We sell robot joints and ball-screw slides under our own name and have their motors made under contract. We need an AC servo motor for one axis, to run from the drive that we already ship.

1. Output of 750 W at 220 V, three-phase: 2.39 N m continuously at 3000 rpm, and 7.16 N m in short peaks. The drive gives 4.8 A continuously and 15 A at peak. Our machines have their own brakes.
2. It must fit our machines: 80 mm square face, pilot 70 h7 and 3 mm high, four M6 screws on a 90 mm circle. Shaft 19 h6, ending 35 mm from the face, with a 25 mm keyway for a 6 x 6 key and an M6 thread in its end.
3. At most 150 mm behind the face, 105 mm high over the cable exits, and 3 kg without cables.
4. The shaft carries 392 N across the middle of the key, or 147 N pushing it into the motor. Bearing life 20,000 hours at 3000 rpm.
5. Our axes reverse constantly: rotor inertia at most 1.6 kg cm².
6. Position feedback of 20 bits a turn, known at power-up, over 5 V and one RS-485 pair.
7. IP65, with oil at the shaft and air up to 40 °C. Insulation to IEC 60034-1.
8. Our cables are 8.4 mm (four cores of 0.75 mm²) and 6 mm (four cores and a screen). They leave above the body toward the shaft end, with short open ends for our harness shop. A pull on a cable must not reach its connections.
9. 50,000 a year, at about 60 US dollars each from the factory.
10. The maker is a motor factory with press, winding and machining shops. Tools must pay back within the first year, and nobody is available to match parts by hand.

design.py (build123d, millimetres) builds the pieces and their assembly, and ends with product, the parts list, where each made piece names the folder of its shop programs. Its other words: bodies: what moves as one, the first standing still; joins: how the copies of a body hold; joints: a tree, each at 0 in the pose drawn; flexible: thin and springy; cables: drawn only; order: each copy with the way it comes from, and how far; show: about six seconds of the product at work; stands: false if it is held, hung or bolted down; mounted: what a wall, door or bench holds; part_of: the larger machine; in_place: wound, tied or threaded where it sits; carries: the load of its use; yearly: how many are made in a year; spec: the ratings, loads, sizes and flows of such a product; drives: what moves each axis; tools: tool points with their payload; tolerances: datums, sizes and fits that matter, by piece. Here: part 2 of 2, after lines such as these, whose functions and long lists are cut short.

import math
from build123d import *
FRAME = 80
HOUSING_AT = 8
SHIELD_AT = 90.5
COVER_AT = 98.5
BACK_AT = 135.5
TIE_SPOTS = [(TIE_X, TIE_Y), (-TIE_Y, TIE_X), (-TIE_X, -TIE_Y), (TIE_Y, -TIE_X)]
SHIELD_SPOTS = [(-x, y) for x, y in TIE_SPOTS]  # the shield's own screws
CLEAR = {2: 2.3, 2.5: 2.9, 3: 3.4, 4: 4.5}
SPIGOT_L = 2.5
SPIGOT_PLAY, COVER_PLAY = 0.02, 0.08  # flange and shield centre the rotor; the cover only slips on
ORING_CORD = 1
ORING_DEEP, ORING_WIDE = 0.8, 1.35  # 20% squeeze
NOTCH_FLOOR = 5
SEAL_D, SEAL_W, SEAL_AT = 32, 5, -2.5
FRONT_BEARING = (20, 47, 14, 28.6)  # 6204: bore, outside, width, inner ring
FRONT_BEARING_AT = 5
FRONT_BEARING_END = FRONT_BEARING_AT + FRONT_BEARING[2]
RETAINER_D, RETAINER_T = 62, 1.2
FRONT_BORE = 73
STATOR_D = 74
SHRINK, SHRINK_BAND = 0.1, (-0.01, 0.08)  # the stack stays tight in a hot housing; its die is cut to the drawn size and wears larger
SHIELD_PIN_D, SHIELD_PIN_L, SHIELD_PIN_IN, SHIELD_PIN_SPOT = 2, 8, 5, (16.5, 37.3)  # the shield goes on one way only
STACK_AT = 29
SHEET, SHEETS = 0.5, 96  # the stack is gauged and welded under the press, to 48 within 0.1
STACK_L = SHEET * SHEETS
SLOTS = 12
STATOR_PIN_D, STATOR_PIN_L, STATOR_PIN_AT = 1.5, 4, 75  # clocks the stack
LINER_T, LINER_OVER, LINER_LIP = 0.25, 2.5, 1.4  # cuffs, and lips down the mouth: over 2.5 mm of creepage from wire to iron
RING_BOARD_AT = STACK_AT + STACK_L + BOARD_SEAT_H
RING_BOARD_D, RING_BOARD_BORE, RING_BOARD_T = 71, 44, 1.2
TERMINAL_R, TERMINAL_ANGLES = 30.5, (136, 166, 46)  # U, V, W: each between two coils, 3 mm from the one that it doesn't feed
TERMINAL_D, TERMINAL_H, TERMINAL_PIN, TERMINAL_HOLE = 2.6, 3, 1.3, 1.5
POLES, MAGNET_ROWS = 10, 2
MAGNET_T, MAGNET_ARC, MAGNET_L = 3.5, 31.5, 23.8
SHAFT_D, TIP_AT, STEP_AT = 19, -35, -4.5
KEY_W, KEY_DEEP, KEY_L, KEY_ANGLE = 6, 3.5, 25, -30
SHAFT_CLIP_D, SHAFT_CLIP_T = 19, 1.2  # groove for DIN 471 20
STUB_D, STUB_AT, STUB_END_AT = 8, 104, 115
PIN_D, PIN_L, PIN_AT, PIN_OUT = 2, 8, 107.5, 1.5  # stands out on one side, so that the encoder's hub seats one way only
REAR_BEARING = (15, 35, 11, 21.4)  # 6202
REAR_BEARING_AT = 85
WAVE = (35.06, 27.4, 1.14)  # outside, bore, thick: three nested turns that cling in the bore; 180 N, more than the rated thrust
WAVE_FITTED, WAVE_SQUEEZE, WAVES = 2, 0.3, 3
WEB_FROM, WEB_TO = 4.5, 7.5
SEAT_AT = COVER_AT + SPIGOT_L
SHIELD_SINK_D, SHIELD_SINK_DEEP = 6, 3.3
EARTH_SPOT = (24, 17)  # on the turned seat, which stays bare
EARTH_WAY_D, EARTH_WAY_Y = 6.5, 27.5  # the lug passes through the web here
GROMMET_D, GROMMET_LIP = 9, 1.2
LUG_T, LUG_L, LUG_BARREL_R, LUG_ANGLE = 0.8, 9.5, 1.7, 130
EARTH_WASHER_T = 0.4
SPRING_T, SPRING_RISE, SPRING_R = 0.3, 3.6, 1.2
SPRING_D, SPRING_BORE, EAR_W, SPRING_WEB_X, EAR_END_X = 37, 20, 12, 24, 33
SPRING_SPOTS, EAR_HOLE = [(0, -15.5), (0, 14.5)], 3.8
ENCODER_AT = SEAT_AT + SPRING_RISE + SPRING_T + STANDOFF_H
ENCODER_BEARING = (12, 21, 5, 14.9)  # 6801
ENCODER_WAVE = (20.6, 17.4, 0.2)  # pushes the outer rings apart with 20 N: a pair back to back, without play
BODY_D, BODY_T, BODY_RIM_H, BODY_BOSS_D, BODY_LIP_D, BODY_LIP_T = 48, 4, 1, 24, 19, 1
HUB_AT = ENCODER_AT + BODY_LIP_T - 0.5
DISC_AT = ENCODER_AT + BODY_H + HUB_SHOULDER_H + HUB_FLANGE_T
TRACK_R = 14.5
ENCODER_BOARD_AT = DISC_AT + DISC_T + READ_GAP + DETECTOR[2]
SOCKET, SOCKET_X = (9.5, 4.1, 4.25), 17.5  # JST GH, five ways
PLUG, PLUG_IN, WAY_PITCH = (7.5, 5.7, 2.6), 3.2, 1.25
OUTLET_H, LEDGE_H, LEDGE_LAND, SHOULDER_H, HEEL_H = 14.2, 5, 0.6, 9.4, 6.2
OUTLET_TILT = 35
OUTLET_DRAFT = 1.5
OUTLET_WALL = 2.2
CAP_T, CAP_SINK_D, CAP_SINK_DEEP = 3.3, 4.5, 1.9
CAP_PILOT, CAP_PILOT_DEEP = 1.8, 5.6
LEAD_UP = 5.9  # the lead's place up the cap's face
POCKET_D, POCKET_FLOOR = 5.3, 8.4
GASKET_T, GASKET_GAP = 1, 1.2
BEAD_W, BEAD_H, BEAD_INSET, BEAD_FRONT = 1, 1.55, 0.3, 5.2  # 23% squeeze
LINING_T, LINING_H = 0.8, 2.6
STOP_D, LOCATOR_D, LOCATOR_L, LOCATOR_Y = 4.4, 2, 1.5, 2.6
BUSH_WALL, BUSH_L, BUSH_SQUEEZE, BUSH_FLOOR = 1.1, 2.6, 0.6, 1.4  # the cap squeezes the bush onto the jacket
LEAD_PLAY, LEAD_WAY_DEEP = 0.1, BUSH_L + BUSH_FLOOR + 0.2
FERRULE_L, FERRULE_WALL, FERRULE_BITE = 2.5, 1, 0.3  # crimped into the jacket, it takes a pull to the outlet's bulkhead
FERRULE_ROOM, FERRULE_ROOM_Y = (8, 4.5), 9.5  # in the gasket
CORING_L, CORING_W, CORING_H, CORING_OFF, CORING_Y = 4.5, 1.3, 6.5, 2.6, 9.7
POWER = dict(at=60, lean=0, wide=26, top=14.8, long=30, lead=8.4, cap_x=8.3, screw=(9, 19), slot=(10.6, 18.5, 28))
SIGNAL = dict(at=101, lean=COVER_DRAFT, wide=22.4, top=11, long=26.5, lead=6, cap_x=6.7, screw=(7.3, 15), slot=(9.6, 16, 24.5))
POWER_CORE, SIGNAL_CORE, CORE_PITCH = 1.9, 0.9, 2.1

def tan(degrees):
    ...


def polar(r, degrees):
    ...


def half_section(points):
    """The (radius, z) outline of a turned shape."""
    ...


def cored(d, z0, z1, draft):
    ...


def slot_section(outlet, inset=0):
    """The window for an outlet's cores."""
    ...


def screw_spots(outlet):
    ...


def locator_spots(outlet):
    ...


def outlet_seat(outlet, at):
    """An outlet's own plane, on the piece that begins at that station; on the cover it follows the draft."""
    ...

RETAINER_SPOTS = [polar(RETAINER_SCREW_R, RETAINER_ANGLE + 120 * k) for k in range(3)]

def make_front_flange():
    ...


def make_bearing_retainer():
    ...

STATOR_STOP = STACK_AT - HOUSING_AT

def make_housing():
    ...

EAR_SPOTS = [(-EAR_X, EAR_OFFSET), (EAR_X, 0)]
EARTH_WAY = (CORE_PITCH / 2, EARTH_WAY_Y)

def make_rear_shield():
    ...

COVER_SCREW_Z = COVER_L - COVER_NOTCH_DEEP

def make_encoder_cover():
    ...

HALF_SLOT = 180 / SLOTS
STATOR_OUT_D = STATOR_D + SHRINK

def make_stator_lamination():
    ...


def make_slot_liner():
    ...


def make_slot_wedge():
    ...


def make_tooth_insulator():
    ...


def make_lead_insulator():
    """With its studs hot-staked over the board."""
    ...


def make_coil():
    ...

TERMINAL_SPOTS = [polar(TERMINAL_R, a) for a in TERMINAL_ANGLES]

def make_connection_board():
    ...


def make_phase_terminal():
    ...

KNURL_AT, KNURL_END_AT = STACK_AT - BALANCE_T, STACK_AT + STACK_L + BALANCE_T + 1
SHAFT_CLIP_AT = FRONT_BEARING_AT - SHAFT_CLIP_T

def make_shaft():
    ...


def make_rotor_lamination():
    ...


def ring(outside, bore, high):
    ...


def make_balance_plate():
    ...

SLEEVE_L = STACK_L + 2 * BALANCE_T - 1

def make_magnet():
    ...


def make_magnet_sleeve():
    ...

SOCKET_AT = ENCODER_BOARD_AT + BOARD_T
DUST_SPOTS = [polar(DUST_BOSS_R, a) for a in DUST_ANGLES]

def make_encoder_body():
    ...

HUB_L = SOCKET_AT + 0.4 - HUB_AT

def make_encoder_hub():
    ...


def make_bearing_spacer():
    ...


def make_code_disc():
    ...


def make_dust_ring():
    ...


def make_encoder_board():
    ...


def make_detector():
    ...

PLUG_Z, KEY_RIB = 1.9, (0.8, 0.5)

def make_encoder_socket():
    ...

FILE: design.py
def make_encoder_plug():
    with BuildPart() as plug:
        Box(PLUG[0] + 0.02, PLUG[1], PLUG[2] + 0.02, align=(Align.CENTER, Align.MIN, Align.CENTER))
        chamfer(plug.faces().sort_by(Axis.Y)[0].edges(), 0.3)
        with Locations((2.5, 0.3, PLUG[2] / 2)):
            Box(KEY_RIB[0], PLUG[1] - 0.3, KEY_RIB[1], align=(Align.CENTER, Align.MIN, Align.MIN))
    return plug.part


def spring_outline(end):
    """The spring plate seen along the shaft, with its ears' tips that far out."""
    with BuildSketch() as outline:
        Circle(SPRING_D / 2)
        RectangleRounded(2 * end, EAR_W, 2)
        fillet([v for v in outline.vertices() if abs(abs(v.Y) - EAR_W / 2) < 0.01 and abs(v.X) < SPRING_D / 2], 2)
    return outline.sketch


def make_spring_plate():
    low, high = SPRING_T / 2, SPRING_RISE + SPRING_T / 2
    with BuildPart() as plate:
        with BuildSketch(Plane.XZ):
            with BuildLine():
                half = [(SPRING_WEB_X, high), (SPRING_WEB_X, low), (EAR_END_X + 1, low)]
                FilletPolyline(*[(-x, z) for x, z in half[::-1]], *half, radius=SPRING_R + SPRING_T / 2)
                offset(amount=SPRING_T / 2)
            make_face()
        extrude(amount=SPRING_D, both=True)
        extrude(spring_outline(EAR_END_X), 2 * SPRING_RISE, mode=Mode.INTERSECT)
        Hole(SPRING_BORE / 2)
        with Locations(*SPRING_SPOTS):
            Hole(CLEAR[2] / 2)
        with Locations(*EAR_SPOTS):
            Hole(EAR_HOLE / 2)
    return plate.part


# ---------------------------------------------------------------- outlets

TILT_SIN, TILT_COS = math.sin(math.radians(OUTLET_TILT)), math.cos(math.radians(OUTLET_TILT))
OUTWARD = Vector(0, -TILT_COS, TILT_SIN)
CAP_FACE = Plane((0, LEDGE_LAND, LEDGE_H), x_dir=(1, 0, 0), z_dir=OUTWARD)
CAP_SEAT = CAP_FACE.offset(-CAP_T)
BULKHEAD = CAP_SEAT.offset(-BUSH_L - BUSH_FLOOR)
JACKET_END = BULKHEAD.offset(-FERRULE_L)


def gable(outlet, inset, base):
    """An outlet seen from the front: upright sides, bevelled shoulders, flat top."""
    foot, top = outlet["wide"] / 2 - inset, outlet["top"] / 2 - inset * 0.4
    side = [(foot - (base - GASKET_GAP) * tan(OUTLET_DRAFT), base), (foot - (SHOULDER_H - GASKET_GAP) * tan(OUTLET_DRAFT), SHOULDER_H - inset * 0.4), (top, OUTLET_H - inset)]
    return [*side, *[(-x, z) for x, z in side[::-1]]]


def outlet_block(outlet, inset, front):
    """The outlet's outer shape, or the room inside it, behind the given front outline."""
    base, back = GASKET_GAP if not inset else 0, outlet["long"] - inset
    with BuildPart() as block:
        with BuildSketch(Plane.XZ):
            Polygon(*gable(outlet, inset, base), align=None)
        extrude(amount=outlet["long"], dir=(0, 1, 0))
        with BuildSketch(Plane.YZ):
            heel = HEEL_H - inset * 0.4
            Polygon((back, base), (back - heel * tan(OUTLET_DRAFT), heel), (back - 1.1 * (OUTLET_H + 1 - heel), OUTLET_H + 1), *front, align=None)
        extrude(amount=outlet["wide"], both=True, mode=Mode.INTERSECT)
    return block.part


def on_slope(plane, z):
    """Where a plane that leans like the cap has that height, as (y, z)."""
    return plane.origin.Y + (z - plane.origin.Z) * tan(OUTLET_TILT), z


def outlet_chamber(outlet):
    """The room for the cores, open below."""
    wall_y = on_slope(BULKHEAD, 3)[0]
    with BuildPart() as chamber:
        add(outlet_block(outlet, OUTLET_WALL, [on_slope(BULKHEAD, OUTLET_H + 1), on_slope(BULKHEAD, 0)]))
        for x, y in screw_spots(outlet):
            with BuildSketch():
                with Locations((x + math.copysign(3, x), y)):
                    SlotCenterToCenter(6, POCKET_D + 1.6)
            extrude(amount=OUTLET_H, taper=-1, mode=Mode.SUBTRACT)
            with BuildSketch():
                with Locations((math.copysign(outlet["cap_x"] + 2, x), wall_y)):
                    RectangleRounded(8, 9, 1)
            extrude(amount=OUTLET_H, taper=-1, mode=Mode.SUBTRACT)
    return chamber.part


def outlet_hollows(outlet):
    """The chamber, and a slot beside each cap screw that keeps the walls even."""
    with BuildPart() as hollows:
        add(outlet_chamber(outlet))
        for side in (-1, 1):
            with BuildSketch():
                with Locations((side * (outlet["cap_x"] + CORING_OFF), CORING_Y)):
                    SlotOverall(CORING_L, CORING_W, rotation=90)
            extrude(amount=CORING_H, taper=1)
    return hollows.part


def outlet_moulding(outlet):
    lip = CAP_SEAT.origin
    with BuildPart() as moulding:
        add(outlet_block(outlet, 0, [on_slope(CAP_SEAT, OUTLET_H + 1), (lip.Y, lip.Z), (LEDGE_LAND, LEDGE_H), (0.1, LEDGE_H), (0, GASKET_GAP)]))
        add(outlet_hollows(outlet), mode=Mode.SUBTRACT)
        with Locations(*locator_spots(outlet)):
            add(cored(LOCATOR_D + 1, GASKET_GAP, 0, 1))
            add(cored(LOCATOR_D, 0, -LOCATOR_L, 1))
        with Locations(*screw_spots(outlet)):
            add(cored(STOP_D, GASKET_GAP, 0, 1))
            add(cored(POCKET_D + 0.2, OUTLET_H, POCKET_FLOOR, 1), mode=Mode.SUBTRACT)
            add(cored(CLEAR[2.5], 0, POCKET_FLOOR, 0.6), mode=Mode.SUBTRACT)
    return moulding.part


def outlet_body(outlet):
    """The bush's seat, the lead's way and the cap screws' pilots are square to the cap."""
    with BuildPart() as body:
        add(outlet_moulding(outlet))
        with Locations(CAP_SEAT.location * Pos(0, LEAD_UP)):
            CounterBoreHole(outlet["lead"] / 2 + LEAD_PLAY, outlet["lead"] / 2 + BUSH_WALL, BUSH_L, LEAD_WAY_DEEP)
        with Locations(*[CAP_SEAT.location * Pos(side * outlet["cap_x"], LEAD_UP) for side in (-1, 1)]):
            Hole(CAP_PILOT / 2, CAP_PILOT_DEEP)
    return body.part


def cap_outline(outlet, plane, inset):
    """The gable as it shows on a face of the cap."""
    points = gable(outlet, 0, GASKET_GAP)
    up = lambda z: max((z - plane.origin.Z) / TILT_COS, 0) + (inset if z < LEDGE_H else 0)
    return [(math.copysign(points[1][0] - inset, x) if z <= SHOULDER_H else x - math.copysign(inset, x), up(z)) for x, z in points]


def outlet_cap(outlet):
    with BuildPart() as cap:
        with BuildSketch():
            Polygon(*cap_outline(outlet, CAP_SEAT, 0.1), align=None)
        with BuildSketch(Plane.XY.offset(CAP_T)):
            Polygon(*cap_outline(outlet, CAP_FACE, 0.2), align=None)
        loft(ruled=True)
        chamfer(cap.faces().sort_by(Axis.Z)[-1].edges(), 0.25)
        with Locations((0, LEAD_UP)):
            add(cored(outlet["lead"] + 0.4, CAP_T, 0, 1.5), mode=Mode.SUBTRACT)
        with Locations((-outlet["cap_x"], LEAD_UP, CAP_T), (outlet["cap_x"], LEAD_UP, CAP_T)):
            add(cored(CAP_SINK_D, 0, -CAP_SINK_DEEP, 1.5), mode=Mode.SUBTRACT)
            Hole(2.4 / 2)
    return cap.part


def outlet_gasket(outlet):
    """Only its bead is squeezed: under the outlet's walls, and round each screw."""
    wide, long = outlet["wide"] - 2 * BEAD_INSET, outlet["long"] - BEAD_INSET - BEAD_FRONT
    with BuildPart() as gasket:
        with BuildSketch():
            with Locations((0, outlet["long"] / 2)):
                RectangleRounded(outlet["wide"] - 0.2, outlet["long"] - 0.2, 1)
        extrude(amount=GASKET_T)
        with BuildSketch():
            with Locations((0, BEAD_FRONT + long / 2)):
                RectangleRounded(wide, long, BEAD_W + 0.5)
                RectangleRounded(wide - 2 * BEAD_W, long - 2 * BEAD_W, 0.5, mode=Mode.SUBTRACT)
            with Locations(*screw_spots(outlet)):
                Circle(STOP_D / 2 + BEAD_W)
        extrude(amount=BEAD_H)
        extrude(slot_section(outlet), -LINING_H)
        extrude(slot_section(outlet, LINING_T), LINING_H, both=True, mode=Mode.SUBTRACT)
        with BuildSketch():
            with Locations((0, FERRULE_ROOM_Y)):
                RectangleRounded(*FERRULE_ROOM, 1)
        extrude(amount=GASKET_T, mode=Mode.SUBTRACT)
        with Locations(*screw_spots(outlet)):
            Hole(STOP_D / 2 + 0.05)
        with Locations(*locator_spots(outlet)):
            Hole(LOCATOR_D / 2 + 0.55)
    return gasket.part


def outlet_bush(outlet):
    return ring(outlet["lead"] + 2 * BUSH_WALL, outlet["lead"], BUSH_L + BUSH_SQUEEZE)


def make_ferrule(outlet):
    """As crimped."""
    bore = outlet["lead"] - 2 * FERRULE_BITE
    return ring(bore + 2 * FERRULE_WALL, bore, FERRULE_L)


def make_power_outlet():
    return outlet_body(POWER)


def make_signal_outlet():
    return outlet_body(SIGNAL)


def make_power_cap():
    return outlet_cap(POWER)


def make_signal_cap():
    return outlet_cap(SIGNAL)


def make_power_gasket():
    return outlet_gasket(POWER)


def make_signal_gasket():
    return outlet_gasket(SIGNAL)


def make_power_bush():
    return outlet_bush(POWER)


def make_signal_bush():
    return outlet_bush(SIGNAL)


# ---------------------------------------------------------------- standard parts


def ball_track(bearing, play):
    bore, outside, wide, inner = bearing
    ball = (outside - bore) * 0.13
    with BuildPart() as track:
        with Locations((0, 0, wide / 2)):
            Torus(inner / 2 + ball * 0.65, ball + play)
    return track.part


def make_inner_ring(bearing):
    bore, _, wide, inner = bearing
    with BuildPart() as inner_ring:
        add(ring(inner, bore, wide))
        add(ball_track(bearing, 0.02), mode=Mode.SUBTRACT)
    return inner_ring.part


def make_outer_ring(bearing):
    _, outside, wide, inner = bearing
    with BuildPart() as outer_ring:
        add(ring(outside, inner + 0.6, wide))
        chamfer(outer_ring.edges().filter_by(GeomType.CIRCLE).group_by(SortBy.RADIUS)[-1], 0.3)
        add(ball_track(bearing, 0))
    return outer_ring.part


def make_oil_seal():
    """Lip seal with its open side toward the machine's oil; the lip is drawn into the shaft."""
    r, shaft = SEAL_D / 2 + 0.02, FRONT_BEARING[0] / 2
    with BuildPart() as seal:
        revolve(half_section([(r - 0.2, 0), (r, 0.2), (r, SEAL_W - 0.4), (r - 0.4, SEAL_W), (shaft + 0.6, SEAL_W), (shaft + 0.6, 2.6), (shaft - 0.15, 1.4), (shaft + 0.6, 0.5), (shaft + 2, 0.5), (shaft + 2, 2.2), (shaft + 1.6, 2.8), (shaft + 2, 3.7), (r - 1.4, 3.7), (r - 1.2, 0)]), Axis.Z)
        with Locations((0, 0, 1.5)):
            Torus(shaft + 2.1, 0.6)
    return seal.part


def make_oring(bore):
    with BuildPart() as oring:
        Torus((bore + ORING_CORD) / 2, ORING_CORD / 2)
    return oring.part


def make_circlip(groove, wide, thick):
    lug = groove / 2 + wide * 0.85
    with BuildPart() as clip:
        with BuildSketch():
            Circle(groove / 2 + wide)
            Circle(groove / 2, mode=Mode.SUBTRACT)
            eyes = [polar(lug, 90 + side * math.degrees(3.6 / lug)) for side in (-1, 1)]
            with Locations(*eyes):
                Circle(2)
                Circle(1, mode=Mode.SUBTRACT)
            Rectangle(3, groove, align=(Align.CENTER, Align.MIN), mode=Mode.SUBTRACT)
        extrude(amount=thick)
    return clip.part


def make_wave_washer(outside, bore, thick):
    swing, steps = (WAVE_FITTED + WAVE_SQUEEZE - thick) / 2, 8
    with BuildPart() as wave:
        for k in range(steps + 1):
            with BuildSketch(Plane.XZ.rotated((0, 0, 360 / WAVES * k / steps))):
                with Locations(((outside + bore) / 4, swing * math.cos(2 * math.pi * k / steps))):
                    Rectangle((outside - bore) / 2, thick)
        loft()
    with BuildPart() as washer:
        with PolarLocations(0, WAVES):
            add(wave.part)
    return washer.part


def make_earth_lug():
    with BuildPart() as lug:
        with BuildSketch():
            Circle(2.8)
            Rectangle(6, 3.4, align=(Align.MIN, Align.CENTER))
            Circle(1.6, mode=Mode.SUBTRACT)
        extrude(amount=LUG_T)
        with BuildSketch(Plane.YZ.offset(5.5)):
            with Locations((0, LUG_BARREL_R)):
                Circle(LUG_BARREL_R)
                Circle(POWER_CORE / 2, mode=Mode.SUBTRACT)
        extrude(amount=LUG_L - 5.5)
    return lug.part


def make_earth_grommet():
    r, web, bore = EARTH_WAY_D / 2 + 0.02, WEB_TO - WEB_FROM, POWER_CORE / 2
    with BuildPart() as grommet:
        revolve(half_section([(bore, -GROMMET_LIP), (r - 0.2, -GROMMET_LIP), (r + 0.5, 0), (r, 0), (r, web), (GROMMET_D / 2, web), (GROMMET_D / 2, web + GROMMET_LIP), (bore, web + GROMMET_LIP)]), Axis.Z)
    return grommet.part


def make_drive_pin():
    """ISO 2338."""
    with BuildPart() as pin:
        Cylinder(PIN_D / 2, PIN_L, align=(Align.CENTER, Align.CENTER, Align.MIN))
        chamfer(pin.edges().filter_by(GeomType.CIRCLE), PIN_D / 10)
    return pin.part


def make_spring_pin(d, long):
    """ISO 8752, with its slit closed by the hole."""
    with BuildPart() as pin:
        add(ring(d, 0.6 * d, long))
        chamfer(pin.edges().filter_by(GeomType.CIRCLE).group_by(SortBy.RADIUS)[-1], 0.15)
    return pin.part


def make_earth_washer():
    """DIN 6797 A 3.2, pressed flat."""
    with BuildPart() as washer:
        add(ring(6, 3.2, EARTH_WASHER_T))
        with PolarLocations(3, 6):
            Box(1.4, 1.2, 2, mode=Mode.SUBTRACT)
    return washer.part


def make_cap_screw(d, long, knurls=0):
    """ISO 4762."""
    head, key = {3: (5.5, 2.5), 4: (7, 3)}[d]
    r, tip = head / 2, d * 0.12
    with BuildPart() as screw:
        revolve(half_section([(0, -long), (d / 2 - tip, -long), (d / 2, tip - long), (d / 2, 0), (r, 0), (r, d * 0.9), (r - d * 0.09, d), (0, d)]), Axis.Z)
        with BuildSketch(Plane.XY.offset(d)):
            RegularPolygon(key / 2, 6, major_radius=False)
        extrude(amount=-d * 0.55, mode=Mode.SUBTRACT)
        if knurls:
            with BuildSketch(Plane.XY.offset(0.6)):
                with PolarLocations(r, knurls):
                    Rectangle(0.24, 0.24, rotation=45)
            extrude(amount=d, mode=Mode.SUBTRACT)
    return screw.part


def make_button_screw(long):
    """ISO 7380, M3."""
    r, head, high, key = 1.5, 2.85, 1.65, 2
    with BuildPart() as screw:
        with BuildSketch(Plane.XZ):
            with BuildLine():
                Polyline((1.2, high), (0, high), (0, -long), (r - 0.35, -long), (r, 0.35 - long), (r, 0), (head, 0), (head, 0.25))
                RadiusArc((head, 0.25), (1.2, high), -3.3)
            make_face()
        revolve(axis=Axis.Z)
        with BuildSketch(Plane.XY.offset(high)):
            RegularPolygon(key / 2, 6, major_radius=False)
        extrude(amount=-1.1, mode=Mode.SUBTRACT)
    return screw.part


def make_pan_screw(d, long):
    """ISO 7045; 2.2 is the thread-forming screw for plastics."""
    head, high = {2: (4, 1.6), 2.2: (4.2, 1.8), 2.5: (5, 2.1), 3: (5.6, 2.4)}[d]
    point = (0.2, d * 0.8) if d == 2.2 else (d * 0.38, d * 0.12)
    with BuildPart() as screw:
        with BuildSketch(Plane.XZ):
            with BuildLine():
                Polyline((head * 0.29, high), (0, high), (0, -long), (point[0], -long), (d / 2, point[1] - long), (d / 2, 0), (head / 2, 0), (head / 2, high * 0.45))
                RadiusArc((head / 2, high * 0.45), (head * 0.29, high), -head * 0.4)
            make_face()
        revolve(axis=Axis.Z)
        for turn in (0, 90):
            with BuildSketch(Plane.XZ.rotated((0, 0, turn))):
                Polygon((-head * 0.28, high), (-head * 0.08, high * 0.3), (head * 0.08, high * 0.3), (head * 0.28, high), align=None)
            extrude(amount=d * 0.11, both=True, mode=Mode.SUBTRACT)
    return screw.part


# ---------------------------------------------------------------- places

MOTOR = Plane((0, 0, FRAME / 2), x_dir=(-1, 0, 0), z_dir=(0, 1, 0)).location
FORWARD = Rot(180, 0, 0)
TOOTH_ANGLES = [360 / SLOTS * k for k in range(SLOTS)]
POLE_ANGLES = [KEY_ANGLE + 360 / POLES * k for k in range(POLES)]
POWER_SEAT = MOTOR * outlet_seat(POWER, 0).location
SIGNAL_SEAT = MOTOR * outlet_seat(SIGNAL, 0).location
LUG_AT = SEAT_AT + EARTH_WASHER_T


def at(station, spot=(0, 0), turn=0):
    return MOTOR * Location((*spot, station), (0, 0, turn))


def cap_screw_places(seat, outlet):
    return [seat * CAP_FACE.location * Pos(side * outlet["cap_x"], LEAD_UP, -CAP_SINK_DEEP) for side in (-1, 1)]


if __name__ == "__main__":
    stator_lamination, rotor_lamination = make_stator_lamination(), make_rotor_lamination()
    wedge, liner, coil, magnet = make_slot_wedge(), make_slot_liner(), make_coil(), make_magnet()
    terminal, balance_plate, body_oring = make_phase_terminal(), make_balance_plate(), make_oring(STATOR_D)
    encoder_inner, encoder_outer = make_inner_ring(ENCODER_BEARING), make_outer_ring(ENCODER_BEARING)
    flange_screw, shield_screw, cover_screw = make_cap_screw(4, 12, 30), make_cap_screw(3, 12), make_pan_screw(3, 35)
    outlet_screw, cap_screw = make_pan_screw(2.5, 12), make_pan_screw(2.2, 6.5)
    ear_screw, plate_screw, board_screw = make_pan_screw(3, 5), make_pan_screw(2, 4), make_pan_screw(2, 20)
    retainer_screw, earth_washer = make_button_screw(8), make_earth_washer()
    encoder_bearings = [at(ENCODER_AT + BODY_LIP_T + k * (ENCODER_BEARING[2] + WAVE_FITTED)) for k in range(2)]
    spacer_at = ENCODER_AT + BODY_LIP_T + ENCODER_BEARING[2]
    outlets = [(POWER_SEAT, POWER), (SIGNAL_SEAT, SIGNAL)]
    bush_place = CAP_SEAT.location * Pos(0, LEAD_UP, -BUSH_L - BUSH_SQUEEZE / 2)
    ferrule_place = JACKET_END.location * Pos(0, LEAD_UP)

    assembly = Compound(children=[
        at(HOUSING_AT) * make_housing(),  # Housing-1
        at(0) * make_front_flange(),  # Front flange-1
        at(SHIELD_AT) * make_rear_shield(),  # Rear shield-1
        at(COVER_AT) * make_encoder_cover(),  # Encoder cover-1
        at(HOUSING_AT + ORING_DEEP / 2) * make_oring(FRONT_BORE),  # Flange O-ring-1
        *[at(z) * body_oring for z in (SHIELD_AT - ORING_DEEP / 2, COVER_AT + ORING_DEEP / 2)],  # Shield O-ring
        *[at(NOTCH_FLOOR, spot) * FORWARD * flange_screw for spot in TIE_SPOTS],  # Flange screw
        *[at(COVER_AT - SHIELD_SINK_DEEP, spot) * shield_screw for spot in SHIELD_SPOTS],  # Shield screw
        *[at(COVER_AT + COVER_SCREW_Z, spot) * cover_screw for spot in TIE_SPOTS],  # Cover screw
        at(STATOR_PIN_AT, (0, FRAME / 2)) * Rot(90, 0, 0) * make_spring_pin(STATOR_PIN_D, STATOR_PIN_L),  # Stator pin-1
        at(SHIELD_AT - SHIELD_PIN_IN, SHIELD_PIN_SPOT) * make_spring_pin(SHIELD_PIN_D, SHIELD_PIN_L),  # Shield pin-1
        *[at(STACK_AT + k * SHEET) * stator_lamination for k in range(SHEETS)],  # Stator lamination
        *[at(STACK_AT - LINER_OVER, turn=a) * liner for a in TOOTH_ANGLES],  # Slot liner
        *[at(STACK_AT - LINER_OVER, turn=a + HALF_SLOT) * wedge for a in TOOTH_ANGLES],  # Slot wedge
        at(STACK_AT) * FORWARD * make_tooth_insulator(),  # Tooth insulator-1
        at(STACK_AT + STACK_L) * make_lead_insulator(),  # Lead insulator-1
        *[at(STACK_AT, turn=a) * coil for a in TOOTH_ANGLES],  # Coil
        at(RING_BOARD_AT) * make_connection_board(),  # Connection board-1
        *[at(RING_BOARD_AT + RING_BOARD_T, spot) * terminal for spot in TERMINAL_SPOTS],  # Phase terminal
        at(SHIELD_AT + WEB_FROM, EARTH_WAY) * make_earth_grommet(),  # Earth grommet-1
        *[at(z, EARTH_SPOT) * earth_washer for z in (SEAT_AT, LUG_AT + LUG_T)],  # Earth washer
        at(LUG_AT, EARTH_SPOT, LUG_ANGLE) * make_earth_lug(),  # Earth lug-1
        at(LUG_AT + LUG_T + EARTH_WASHER_T, EARTH_SPOT) * make_pan_screw(3, 6),  # Earth screw-1
        at(0, turn=KEY_ANGLE) * make_shaft(),  # Shaft-1
        *[at(STACK_AT + k * SHEET, turn=KEY_ANGLE) * rotor_lamination for k in range(SHEETS)],  # Rotor lamination
        *[at(z, turn=KEY_ANGLE) * balance_plate for z in (KNURL_AT, STACK_AT + STACK_L)],  # Balance plate
        *[at(z, turn=a) * magnet for z in (STACK_AT, STACK_AT + STACK_L - MAGNET_L) for a in POLE_ANGLES],  # Magnet
        at(STACK_AT + (STACK_L - SLEEVE_L) / 2) * make_magnet_sleeve(),  # Magnet sleeve-1
        at(FRONT_BEARING_AT) * make_inner_ring(FRONT_BEARING),  # Front bearing inner ring-1
        at(FRONT_BEARING_AT) * make_outer_ring(FRONT_BEARING),  # Front bearing outer ring-1
        at(FRONT_BEARING_END) * make_bearing_retainer(),  # Bearing retainer-1
        *[at(FRONT_BEARING_END + RETAINER_T, spot) * retainer_screw for spot in RETAINER_SPOTS],  # Retainer screw
        at(SHAFT_CLIP_AT) * make_circlip(SHAFT_CLIP_D, 2.6, SHAFT_CLIP_T),  # Shaft circlip-1
        at(SEAL_AT) * make_oil_seal(),  # Oil seal-1
        at(REAR_BEARING_AT) * make_inner_ring(REAR_BEARING),  # Rear bearing inner ring-1
        at(REAR_BEARING_AT) * make_outer_ring(REAR_BEARING),  # Rear bearing outer ring-1
        at(REAR_BEARING_AT + REAR_BEARING[2] + WAVE_FITTED / 2) * make_wave_washer(*WAVE),  # Wave washer-1
        at(SEAT_AT) * make_spring_plate(),  # Spring plate-1
        *[at(SEAT_AT + SPRING_T, spot) * ear_screw for spot in EAR_SPOTS],  # Ear screw
        *[at(SEAT_AT + SPRING_RISE, spot) * FORWARD * plate_screw for spot in SPRING_SPOTS],  # Plate screw
        at(ENCODER_AT) * make_encoder_body(),  # Encoder body-1
        *[place * encoder_inner for place in encoder_bearings],  # Encoder bearing inner ring
        *[place * encoder_outer for place in encoder_bearings],  # Encoder bearing outer ring
        at(spacer_at) * make_bearing_spacer(),  # Bearing spacer-1
        at(spacer_at + WAVE_FITTED / 2) * make_wave_washer(*ENCODER_WAVE),  # Encoder wave washer-1
        at(PIN_AT, turn=KEY_ANGLE) * Location((STUB_D / 2 + PIN_OUT - PIN_L, 0, 0), (0, 90, 0)) * make_drive_pin(),  # Drive pin-1
        at(HUB_AT, turn=KEY_ANGLE) * make_encoder_hub(),  # Encoder hub-1
        at(HUB_AT + HUB_L) * make_cap_screw(3, 16),  # Hub screw-1
        at(DISC_AT, turn=KEY_ANGLE) * make_code_disc(),  # Code disc-1
        at(ENCODER_AT + BODY_T) * make_dust_ring(),  # Dust ring-1
        at(ENCODER_BOARD_AT) * make_encoder_board(),  # Encoder board-1
        at(ENCODER_BOARD_AT, (0, -TRACK_R)) * make_detector(),  # Detector-1
        *[at(SOCKET_AT, spot) * board_screw for spot in DUST_SPOTS],  # Board screw
        at(SOCKET_AT, (SOCKET_X, 0), -90) * make_encoder_socket(),  # Encoder socket-1
        at(SOCKET_AT + PLUG_Z, (SOCKET_X - PLUG_IN, 0), -90) * make_encoder_plug(),  # Encoder plug-1
        POWER_SEAT * make_power_gasket(),  # Power gasket-1
        POWER_SEAT * make_power_outlet(),  # Power outlet-1

        POWER_SEAT * ferrule_place * make_ferrule(POWER),  # Power ferrule-1
        POWER_SEAT * bush_place * make_power_bush(),  # Power bush-1
        POWER_SEAT * CAP_SEAT.location * make_power_cap(),  # Power cap-1
        SIGNAL_SEAT * make_signal_gasket(),  # Signal gasket-1
        SIGNAL_SEAT * make_signal_outlet(),  # Signal outlet-1
        SIGNAL_SEAT * ferrule_place * make_ferrule(SIGNAL),  # Signal ferrule-1
        SIGNAL_SEAT * bush_place * make_signal_bush(),  # Signal bush-1
        SIGNAL_SEAT * CAP_SEAT.location * make_signal_cap(),  # Signal cap-1
        *[seat * Pos(*spot, POCKET_FLOOR) * outlet_screw for seat, outlet in outlets for spot in screw_spots(outlet)],  # Outlet screw
        *[place * cap_screw for seat, outlet in outlets for place in cap_screw_places(seat, outlet)],  # Cap screw
    ])


# ---------------------------------------------------------------- wiring and order

UP, BACK, FRONT = [0, 0, 1], [0, 1, 0], [0, -1, 0]


def on_motor(x, y, station, way):
    """A point of a cable and its heading, both given about the shaft."""
    return ["frame", [-x, station, FRAME / 2 + y], [-way[0], way[2], way[1]]]


def leaning(outlet, way):
    return list(Vector(way).rotate(Axis.X, -outlet["lean"]))


def on_outlet(outlet, point, way):
    return ["frame", list((MOTOR * outlet_seat(outlet, 0).location * Pos(*point)).position), leaning(outlet, way)]


def lead_way(outlet, across=0, up=0):
    """Along a lead from behind its ferrule to its open end, that far off its middle."""
    held = [on_outlet(outlet, plane.from_local_coords((across, LEAD_UP + up)), OUTWARD) for plane in (JACKET_END, CAP_FACE)]
    free = [Plane(point, x_dir=Vector(UP).cross(Vector(way)), z_dir=way) for point, way in outlet["course"]]
    return [*held, *[["frame", list(plane.from_local_coords((across, up))), list(plane.z_dir)] for plane in free]]


def lead(outlet):
    return {"d": outlet["lead"], "finish": "black rubber", "through": lead_way(outlet)}


def core(outlet, d, colour, start, x, down_y, rest):
    """One core, from the lead's open end through the jacket and the outlet's window."""
    begin = JACKET_END.from_local_coords((start[0], LEAD_UP + start[1]))
    bend, level = 3.3 * d, begin.Z - 0.63 * d
    way = [[body, point, list(-Vector(heading))] for body, point, heading in lead_way(outlet, *start)[::-1]]
    way[0][1] = list(Vector(way[0][1]) - Vector(way[0][2]) * CORE_BARED)
    way.append(on_outlet(outlet, ((2 * start[0] + x) / 3, begin.Y + 2 * d, level), (0.3 * (x - start[0]) / d, 1, 0)))
    for angle in (90, 45, 0):
        y, z = polar(bend, angle)
        way.append(on_outlet(outlet, (x, down_y - bend + y, level - bend + z), (0, z / bend, -y / bend)))
    return {"d": d, "finish": colour + " plastic", "through": way + rest}


def arc_way(centre, radius, start, end, stations):
    """An arc between two angles about the shaft's direction, which climbs evenly between two stations."""
    steps, sweep = math.ceil(abs(end - start) / 45), math.radians(end - start)
    rise, way = stations[1] - stations[0], []
    for k in range(steps + 1):
        x, y = polar(radius, start + (end - start) * k / steps)
        way.append(on_motor(centre[0] + x, centre[1] + y, stations[0] + rise * k / steps, tuple(Vector(-y * sweep, x * sweep, rise).normalized())))
    return way


def to_terminal(x, lane, angle):
    """Through the board's notch, and along a lane on its back to the terminal at that angle."""
    side = math.copysign(1, x)
    start, end = POWER["at"] + POWER_DOWN_Y, RING_BOARD_AT + RING_BOARD_T + TERMINAL_H / 2
    mirrored = lambda degrees: 90 - side * (90 - degrees)
    enter = math.degrees(math.acos((abs(x) + POWER_BEND_R) / (lane + POWER_BEND_R)))
    post = polar(TERMINAL_R, angle + side * math.degrees(TERMINAL_PIN / 2 / TERMINAL_R))
    return [
        *arc_way(polar(lane + POWER_BEND_R, mirrored(enter)), POWER_BEND_R, mirrored(180), mirrored(180 + enter), (start, end))[1:],
        *(arc_way((0, 0), lane, mirrored(enter), angle + side * 32, (end, end))[1:] if lane != TERMINAL_R else []),
        on_motor(*post, end, (*polar(1, angle - side * 90), 0)),
    ]


def to_earth():
    """Straight back through the shield's web, to its lug on the encoder's side."""
    (x, y), start, out = EARTH_WAY, POWER["at"] + POWER_DOWN_Y, SHIELD_AT + WEB_TO + GROMMET_LIP
    lug, quarter = Vector(*EARTH_SPOT) + Vector(*polar(LUG_L, LUG_ANGLE)), [polar(1, a) for a in (0, 45, 90)]
    return [
        *[on_motor(x, y + POWER_BEND_R * (1 - s), start + POWER_BEND_R * (1 - c), (0, -c, s)) for c, s in quarter],
        *[on_motor(x + POWER_BEND_R * (1 - c), y, out + POWER_BEND_R * s, (s, 0, c)) for c, s in quarter],
        on_motor(lug.X, lug.Y, LUG_AT + LUG_BARREL_R, (*polar(-1, LUG_ANGLE), 0)),
    ]


def to_plug(x):
    """A quarter turn round the encoder, too short to reach the joint. Turned back by as much, the cover draws 35 mm clear of the plug."""
    start, end = SIGNAL["at"] + SIGNAL_DOWN_Y, SOCKET_AT + PLUG_Z
    enter = math.degrees(math.acos(SIGNAL_BEND_R / (LOOP_R + SIGNAL_BEND_R)))
    leave = math.degrees(math.asin(SIGNAL_BEND_R / (LOOP_R - SIGNAL_BEND_R)))
    return [
        *arc_way(polar(LOOP_R + SIGNAL_BEND_R, enter), SIGNAL_BEND_R - x, 180, 180 + enter, (start, start)),
        *arc_way((0, 0), LOOP_R + x, enter, leave, (start, end))[1:-1],
        *arc_way(polar(LOOP_R - SIGNAL_BEND_R, leave), SIGNAL_BEND_R + x, leave, -90, (end, end)),
        on_motor(SOCKET_X - PLUG_IN + PLUG[1], -x, end, (-1, 0, 0)),
    ]


POWER_DOWN_Y, SIGNAL_DOWN_Y, CORE_BARED = 25.9, 21.3, 0.3
LOOP_R, INNER_LANE_R, POWER_BEND_R, SIGNAL_BEND_R = 29.5, 26.4, 6.2, 5.6
POWER["course"] = [((-1.5, 54, 95.6), (-0.27, -0.83, 0.48)), ((-6.2, 42, 101.3), (-0.36, -0.85, 0.37)), ((-14.7, 17.7, 111), (-0.3, -0.89, 0.35))]
SIGNAL["course"] = [((-0.4, 87, 98.5), (-0.1, -0.93, 0.35)), ((-8.9, 58, 103.3), (-0.42, -0.9, 0.03)), ((-19.4, 35, 103.2), (-0.25, -0.96, 0.06)), ((-19.8, 3.9, 109), (0.09, -0.96, 0.27))]


def copies(piece, count, first=1):
    return [f"{piece}-{k}" for k in range(first, first + count)]


def put(names, way, travel):
    return {"put": [names] if isinstance(names, str) else names, "from": list(way), "travel": travel}


def radial(degrees):
    x, y = polar(1, degrees)
    return -x, 0, y


def outlet_steps(name, outlet, first):
    up, outward = leaning(outlet, UP), leaning(outlet, OUTWARD)
    return [
        {"group": f"{name} lead", "steps": [{"put": [f"{name} outlet-1"]}, put(f"{name} ferrule-1", [-v for v in up], 15)]},
        put(f"{name} gasket-1", up, 10),
        put(f"@{name} lead", up, 10),
        put(copies("Outlet screw", 2, first), up, 25),
        put(f"{name} bush-1", outward, 12),
        put(f"{name} cap-1", outward, 12),
        put(copies("Cap screw", 2, first), outward, 15),
    ]


def made(folder, material, finish, **more):
    return {"folder": folder, "material": material, "finish": finish, **more}


STATOR, ROTOR = copies("Stator lamination", SHEETS), copies("Rotor lamination", SHEETS)
MAGNETS = copies("Magnet", POLES * MAGNET_ROWS)
BODY_PAINT, BLACK_STEEL = "#1d2228 paint", "blackened steel"

product = {
    "name": "AC servo motor, 750 W, 80 mm flange",
    "yearly": 50000,
    "pieces": {
        "Housing": made("housing", "aluminium 6063-T6", BODY_PAINT),
        "Front flange": made("front_flange", "aluminium A380", "aluminium", inside="black paint"),  # black but for its turned faces
        "Bearing retainer": made("bearing_retainer", "steel DC01", "zinc steel"),
        "Rear shield": made("rear_shield", "aluminium A380", "#232a32 paint"),
        "Encoder cover": made("encoder_cover", "aluminium A380", "#232a32 paint"),
        "Stator lamination": made("stator_lamination", "electrical steel M400-50A", "steel"),
        "Slot liner": made("slot_liner", "PET", "white plastic", flexible=True),
        "Tooth insulator": made("tooth_insulator", "PBT-GF30 V0", "black plastic"),
        "Lead insulator": made("lead_insulator", "PBT-GF30 V0", "black plastic", set=True),
        "Slot wedge": made("slot_wedge", "PBT-GF30 V0", "beige plastic"),
        "Coil": made("coil", "copper", "copper", flexible=True),
        "Connection board": made("connection_board", "FR4", "green plastic"),
        "Shaft": made("shaft", "steel C45", "steel"),
        "Rotor lamination": made("rotor_lamination", "electrical steel M400-50A", "steel"),
        "Balance plate": made("balance_plate", "brass C260", "brass"),
        "Magnet sleeve": made("magnet_sleeve", "stainless steel 304", "stainless steel"),
        "Spring plate": made("spring_plate", "stainless spring steel 301", "stainless steel"),
        "Encoder body": made("encoder_body", "aluminium A380", "aluminium"),
        "Encoder hub": made("encoder_hub", "stainless steel 303", "stainless steel"),
        "Bearing spacer": made("bearing_spacer", "stainless steel 303", "stainless steel"),
        "Dust ring": made("dust_ring", "PBT-GF30 V0", "black plastic"),
        "Encoder board": made("encoder_board", "FR4", "green plastic"),
        "Power outlet": made("power_outlet", "PA6-GF30 V0", "black plastic"),
        "Power cap": made("power_cap", "PA6-GF30 V0", "black plastic"),
        "Power gasket": made("power_gasket", "rubber NBR", "black rubber"),
        "Power bush": made("power_bush", "rubber NBR", "black rubber"),
        "Signal outlet": made("signal_outlet", "PA6-GF30 V0", "black plastic"),
        "Signal cap": made("signal_cap", "PA6-GF30 V0", "black plastic"),
        "Signal gasket": made("signal_gasket", "rubber NBR", "black rubber"),
        "Signal bush": made("signal_bush", "rubber NBR", "black rubber"),
        "Magnet": {"bought": "NdFeB arc magnet N42SH, nickel plated, 3.5 x 11.2 x 23.8", "material": "NdFeB", "finish": "nickel", "grams": 6.5},
        "Phase terminal": {"bought": "turret solder terminal 1.3 mm, 15 A", "material": "brass", "finish": "tin"},
        "Earth lug": {"bought": "crimp ring lug M3, 0.75 mm2", "material": "copper", "finish": "tin"},
        "Front bearing inner ring": {"bought": "BEARING 6204", "grams": 36},
        "Front bearing outer ring": {"bought": "BEARING 6204", "grams": 70},
        "Rear bearing inner ring": {"bought": "BEARING 6202", "grams": 15},
        "Rear bearing outer ring": {"bought": "BEARING 6202", "grams": 30},
        "Encoder bearing inner ring": {"bought": "BEARING 6801", "grams": 2},
        "Encoder bearing outer ring": {"bought": "BEARING 6801", "grams": 4},
        "Shaft circlip": {"bought": "circlip DIN 471 20 x 1.2", "material": "spring steel", "finish": BLACK_STEEL, "flexible": True},
        "Wave washer": {"bought": "nested wave spring for 6202, 35 x 27.4, three turns of 0.38, 3.5 free, 180 N at 2", "material": "spring steel", "finish": BLACK_STEEL, "flexible": True},
        "Encoder wave washer": {"bought": "bearing preload wave washer for 6801, 20.6 x 17.4 x 0.2, 2.9 free, 20 N at 2", "material": "spring steel", "finish": BLACK_STEEL, "flexible": True},
        "Oil seal": {"bought": "oil seal 20 x 32 x 5 FKM", "material": "rubber FKM", "finish": "#3a2622 rubber", "grams": 5},
        "Flange O-ring": {"bought": "ORING 73x1"},
        "Shield O-ring": {"bought": "ORING 74x1"},
        "Code disc": {"bought": "reflective glass code disc, 512 lines and an absolute track, 33 x 12 x 1, bore with a flat", "material": "glass", "finish": "chrome"},
        "Detector": {"bought": "reflective optical encoder chip, 20 bit, with regulated light source, phased array and interpolator, SPI, 125 C, QFN-32", "material": "bakelite", "finish": "black plastic", "grams": 0.1},
        "Encoder socket": {"bought": "JST GH socket, 5 ways, side entry, 1 A, 105 C", "material": "PA6", "finish": "white plastic", "grams": 0.2},
        "Encoder plug": {"bought": "JST GH plug, 5 ways, keyed, 1 A, 105 C", "material": "PA6", "finish": "white plastic", "grams": 0.2},
        "Stator pin": {"bought": "slotted spring pin ISO 8752 1.5 x 4", "material": "spring steel", "finish": BLACK_STEEL},
        "Shield pin": {"bought": "slotted spring pin ISO 8752 2 x 8", "material": "spring steel", "finish": BLACK_STEEL},
        "Drive pin": {"bought": "ISO2338 2x8"},
        "Earth grommet": {"bought": "slit push-in grommet for a 6.5 hole in a 3 mm wall", "material": "silicone", "finish": "black rubber"},
        "Power ferrule": {"bought": "crimp strain-relief ferrule for 8.4 mm cable", "material": "aluminium", "finish": "aluminium"},
        "Signal ferrule": {"bought": "crimp strain-relief ferrule for 6 mm cable", "material": "aluminium", "finish": "aluminium"},
        # The earth screw is bare. The other machine screws come coated with thread lock, which also seals the outlet screws' through holes; not listed as joins
        "Retainer screw": {"bought": "ISO7380 M3x8"},
        "Flange screw": {"bought": "ISO4762 M4x12", "finish": BLACK_STEEL},
        "Shield screw": {"bought": "ISO4762 M3x12", "finish": BLACK_STEEL},
        "Cover screw": {"bought": "ISO7045 M3x35", "finish": BLACK_STEEL},
        "Hub screw": {"bought": "ISO4762 M3x16"},
        "Earth screw": {"bought": "ISO7045 M3x6"},
        "Earth washer": {"bought": "toothed lock washer DIN 6797 A 3.2", "material": "spring steel", "finish": "zinc steel"},
        "Ear screw": {"bought": "ISO7045 M3x5"},
        "Plate screw": {"bought": "ISO7045 M2x4"},
        "Board screw": {"bought": "ISO7045 M2x20"},
        "Outlet screw": {"bought": "ISO7045 M2.5x12", "finish": BLACK_STEEL},
        "Cap screw": {"bought": "TAPPING 2.2x6.5", "finish": BLACK_STEEL},
    },
    # The shrink fit, and the two spigots that centre the rotor in it
    "tolerances": {
        "Stator lamination": {"features": [{"at": [0, 0, SHEET / 2], "d": STATOR_OUT_D, "size": list(SHRINK_BAND)}]},
        "Housing": {"features": [{"at": [0, 0, STATOR_STOP / 2], "d": FRONT_BORE, "size": "JS6"}, {"at": [0, 0, STATOR_STOP + STACK_L / 2], "d": STATOR_D, "size": "JS6"}]},
        "Front flange": {"features": [{"at": [0, 0, HOUSING_AT + SPIGOT_L / 2], "d": FRONT_BORE - SPIGOT_PLAY, "size": "js6"}]},
        "Rear shield": {"features": [{"at": [0, 0, -SPIGOT_L / 2], "d": STATOR_D - SPIGOT_PLAY, "size": "js6"}]},
    },
    "bodies": {
        "frame": ["Housing-1"],
        "rotor": [
            "Shaft-1", *ROTOR, *copies("Balance plate", 2), *MAGNETS, "Magnet sleeve-1", "Front bearing inner ring-1", "Rear bearing inner ring-1",
            "Shaft circlip-1", "Drive pin-1", "Encoder hub-1", "Hub screw-1", "Code disc-1", *copies("Encoder bearing inner ring", 2), "Bearing spacer-1",
        ],
    },
    "joins": [
        # Laser seams in the grooves hold the stack. The housing is shrunk onto it, not pressed
        *[[a, b, "weld"] for a, b in zip(STATOR, STATOR[1:])],
        *[[name, "Housing-1", "press"] for name in STATOR + ["Stator pin-1", "Shield pin-1"]],
        # The wire's tension holds liners and insulators, and the baked varnish bonds the whole stator
        *[[name, STATOR[0], "glue"] for name in copies("Slot liner", SLOTS) + ["Tooth insulator-1"]],
        ["Lead insulator-1", STATOR[-1], "glue"],
        *[[name, end, "glue"] for name in copies("Coil", SLOTS) for end in ("Tooth insulator-1", "Lead insulator-1")],
        *[[wedge, liner, "glue"] for wedge, liner in zip(copies("Slot wedge", SLOTS), copies("Slot liner", SLOTS))],
        ["Lead insulator-1", "Connection board-1", "stake"],
        *[[name, "Connection board-1", "solder"] for name in copies("Coil", SLOTS) + copies("Phase terminal", 3)],
        *[[a, b, "press"] for a, b in zip(ROTOR, ROTOR[1:])],
        *[[name, "Shaft-1", "press"] for name in ROTOR + copies("Balance plate", 2) + ["Front bearing inner ring-1", "Rear bearing inner ring-1", "Drive pin-1"]],
        # Each magnet is bedded in epoxy on half of the laminations, between their ribs
        *[[name, f"Balance plate-{k // POLES + 1}", "glue"] for k, name in enumerate(MAGNETS)],
        *[["Magnet sleeve-1", name, "glue"] for name in MAGNETS],
        ["Shaft circlip-1", "Shaft-1", "snap"],
        ["Oil seal-1", "Front flange-1", "press"],
        ["Wave washer-1", "Rear shield-1", "press"],
        ["Earth grommet-1", "Rear shield-1", "snap"],
        # The encoder's rings are bonded while a jig holds the inner ones shut on their spacer and the wave washer presses
        *[[name, "Encoder hub-1", "glue"] for name in copies("Encoder bearing inner ring", 2)],
        *[[name, "Encoder body-1", "glue"] for name in copies("Encoder bearing outer ring", 2)],
        ["Code disc-1", "Encoder hub-1", "glue"],
        ["Detector-1", "Encoder board-1", "solder"],
        ["Encoder socket-1", "Encoder board-1", "solder"],
        ["Encoder plug-1", "Encoder socket-1", "press"],  # it has a thumb latch, which isn't drawn
    ],
    "joints": [{"name": "shaft", "type": "hinge", "on": "frame", "moves": "rotor", "at": [0, 0, FRAME / 2], "axis": FRONT}],
    # Warm, they give 2.5 N m at 4.8 A and 7.2 N m at 15 A; 31 V per 1000 rpm lets it reach 6000 rpm, twice its rated speed.
    "drives": [{"joint": "shaft", "by": ["Coil-1", "Magnet-1"], "rated": 2.39, "peak": 7.16, "speed": 3000 * 6, "brake": False}],
    "tools": [{"on": "Shaft-1", "at": [0, TIP_AT + KEY_L / 2, FRAME / 2], "payload_kg": 40}],
    # Rails, both from the servo drive, which also has the fuses, the overload model and the stop circuit:
    #   220 V three-phase, 4.8 A rated and 15 A peak: power lead, 4 x 0.75 mm2. U, V and W go to the phase terminals,
    #   through the connection board and four coils each to its star point; earth goes to the lug on the rear shield.
    #   5 V, 0.15 A: signal lead, two twisted pairs of 0.13 mm2 and a screen. 5 V, 0 V, PS+, PS- (RS-485) and the screen
    #   go to the encoder's plug. There is no brake and no fan.
    "cables": [
        lead(POWER),
        lead(SIGNAL),
        *[
            core(POWER, POWER_CORE, colour, start, -k * CORE_PITCH, POWER_DOWN_Y, to_terminal(k * CORE_PITCH, lane, angle))
            for colour, start, k, lane, angle in zip(("red", "white", "black"), ((2.3, -0.6), (1, 1.2), (-2.3, -0.6)), (-1.5, -0.5, 1.5), (TERMINAL_R, INNER_LANE_R, TERMINAL_R), TERMINAL_ANGLES)
        ],
        core(POWER, POWER_CORE, "green", (-1, 1.2), -EARTH_WAY[0], POWER_DOWN_Y, to_earth()),
        *[
            core(SIGNAL, SIGNAL_CORE, colour, (0.8 * k, 0.5 - k % 2), WAY_PITCH * k, SIGNAL_DOWN_Y, to_plug(-WAY_PITCH * k))
            for k, colour in enumerate(("red", "black", "blue", "yellow", "grey"), -2)
        ],
    ],
    "order": [
        {"put": ["Housing-1"]},
        put("Stator pin-1", UP, 8),
        put("Shield pin-1", BACK, 10),
        {"group": "connection", "steps": [{"put": ["Connection board-1"]}, put(copies("Phase terminal", 3), BACK, 10)]},
        {"group": "stator", "steps": [
            # The die drops the sheets onto a keyed mandrel, on which they are welded
            {"put": STATOR[:1]},
            *[put(name, BACK, 5) for name in STATOR[1:]],
            put(copies("Slot liner", SLOTS), BACK, 55),
            put("Tooth insulator-1", FRONT, 10),
            put("Lead insulator-1", BACK, 10),
            {"put": copies("Coil", SLOTS), "in_place": "wound"},
            put(copies("Slot wedge", SLOTS), FRONT, 65),
            put("@connection", BACK, 10),
        ]},
        put("@stator", BACK, 75),
        *outlet_steps("Power", POWER, 1),
        # The core leaves the die as one interlocked pack
        {"group": "core", "steps": [{"put": ROTOR[:1]}, *[put(name, BACK, 5) for name in ROTOR[1:]]]},
        {"group": "rotor", "steps": [
            {"put": ["Shaft-1"]},
            *[put(name, BACK, 95) for name in ("Balance plate-1", "@core", "Balance plate-2")],
            *[put(name, radial(a), 10) for name, a in zip(MAGNETS, POLE_ANGLES * MAGNET_ROWS)],
            put("Magnet sleeve-1", BACK, 95),
            put(["Rear bearing inner ring-1", "Rear bearing outer ring-1"], BACK, 35),
            put("Drive pin-1", radial(KEY_ANGLE), 12),
        ]},
        {"group": "flange", "steps": [
            {"put": ["Front flange-1"]},
            put(["Front bearing inner ring-1", "Front bearing outer ring-1"], BACK, 25),
            put("Bearing retainer-1", BACK, 10),
            put(copies("Retainer screw", 3), BACK, 15),
            put("Flange O-ring-1", BACK, 20),
            put("@rotor", BACK, 65),
            put("Shaft circlip-1", FRONT, 45),
        ]},
        # The rotor goes in between centres, against the magnets' pull. The rear centre reaches through the open stator, and the shield follows along it
        put("@flange", FRONT, 115),
        put(copies("Flange screw", 4), FRONT, 25),
        {"group": "shield", "steps": [{"put": ["Rear shield-1"]}, put("Wave washer-1", FRONT, 20), put("Shield O-ring-1", FRONT, 10)]},
        put("@shield", BACK, 35),
        put(copies("Shield screw", 4), BACK, 20),
        put("Earth grommet-1", BACK, 10),
        put("Earth washer-1", BACK, 10),
        put("Earth lug-1", BACK, 10),
        put("Earth washer-2", BACK, 10),
        put("Earth screw-1", BACK, 15),
        put("Oil seal-1", FRONT, 45),
        {"group": "board", "steps": [{"put": ["Encoder board-1"]}, put("Detector-1", FRONT, 5), put("Encoder socket-1", BACK, 5)]},
        {"group": "encoder", "steps": [
            {"put": ["Encoder body-1"]},
            put(["Encoder bearing inner ring-1", "Encoder bearing outer ring-1"], BACK, 15),
            put("Encoder wave washer-1", BACK, 15),
            put("Bearing spacer-1", BACK, 15),
            put(["Encoder bearing inner ring-2", "Encoder bearing outer ring-2"], BACK, 15),
            put("Encoder hub-1", BACK, 15),
            put("Code disc-1", BACK, 10),
            put("Dust ring-1", BACK, 15),
            put("@board", BACK, 10),
            put(copies("Board screw", 3), BACK, 25),
            put("Spring plate-1", FRONT, 10),
            put(copies("Plate screw", 2), FRONT, 12),
        ]},
        # Tab, pin, flat, ears and pegs put the encoder's zero on a north pole within 2 degrees. The test stand then turns the shaft:
        # the detector trims its signals and the disc's run-out, and the angle that is left to the back-EMF is stored in the encoder.
        put("@encoder", BACK, 20),
        put("Hub screw-1", BACK, 28),
        put(copies("Ear screw", 2), BACK, 35),
        {"group": "cover", "steps": [{"put": ["Encoder cover-1"]}, *outlet_steps("Signal", SIGNAL, 3)]},
        put("Shield O-ring-2", BACK, 35),
        put("Encoder plug-1", radial(0), 10),
        put("@cover", BACK, 35),
        put(copies("Cover screw", 4), BACK, 55),
    ],
    "show": [
        {"move": {"shaft": -120}, "seconds": 0.8},
        {"move": {"shaft": -210}, "seconds": 0.7},
        {"move": {"shaft": 60}, "seconds": 1},
        {"move": {"shaft": 1140}, "seconds": 2.5, "steady": True},
        {"move": {"shaft": 1440}, "seconds": 1},
    ],
    "carries": [{"on": ["Shaft-1"], "newtons": 392}],
    "stands": False,
    "mounted": ["Front flange-1"],
    "part_of": "robot joint or ball-screw slide",
    "spec": {
        "size": [FRAME, BACK_AT - TIP_AT, None],
        "grams": 2600,
        "volts": 220,
        "watts": 750,
        "ip": 65,
        "mates": [["Front flange-1", "PCD 90"], ["Shaft-1", "M6"]],
        "loads": [{"on": "Shaft-1", "newtons": 147, "way": BACK, "at": [0, TIP_AT, FRAME / 2]}, {"joint": "shaft", "newton_metres": 7.16}],
    },
}
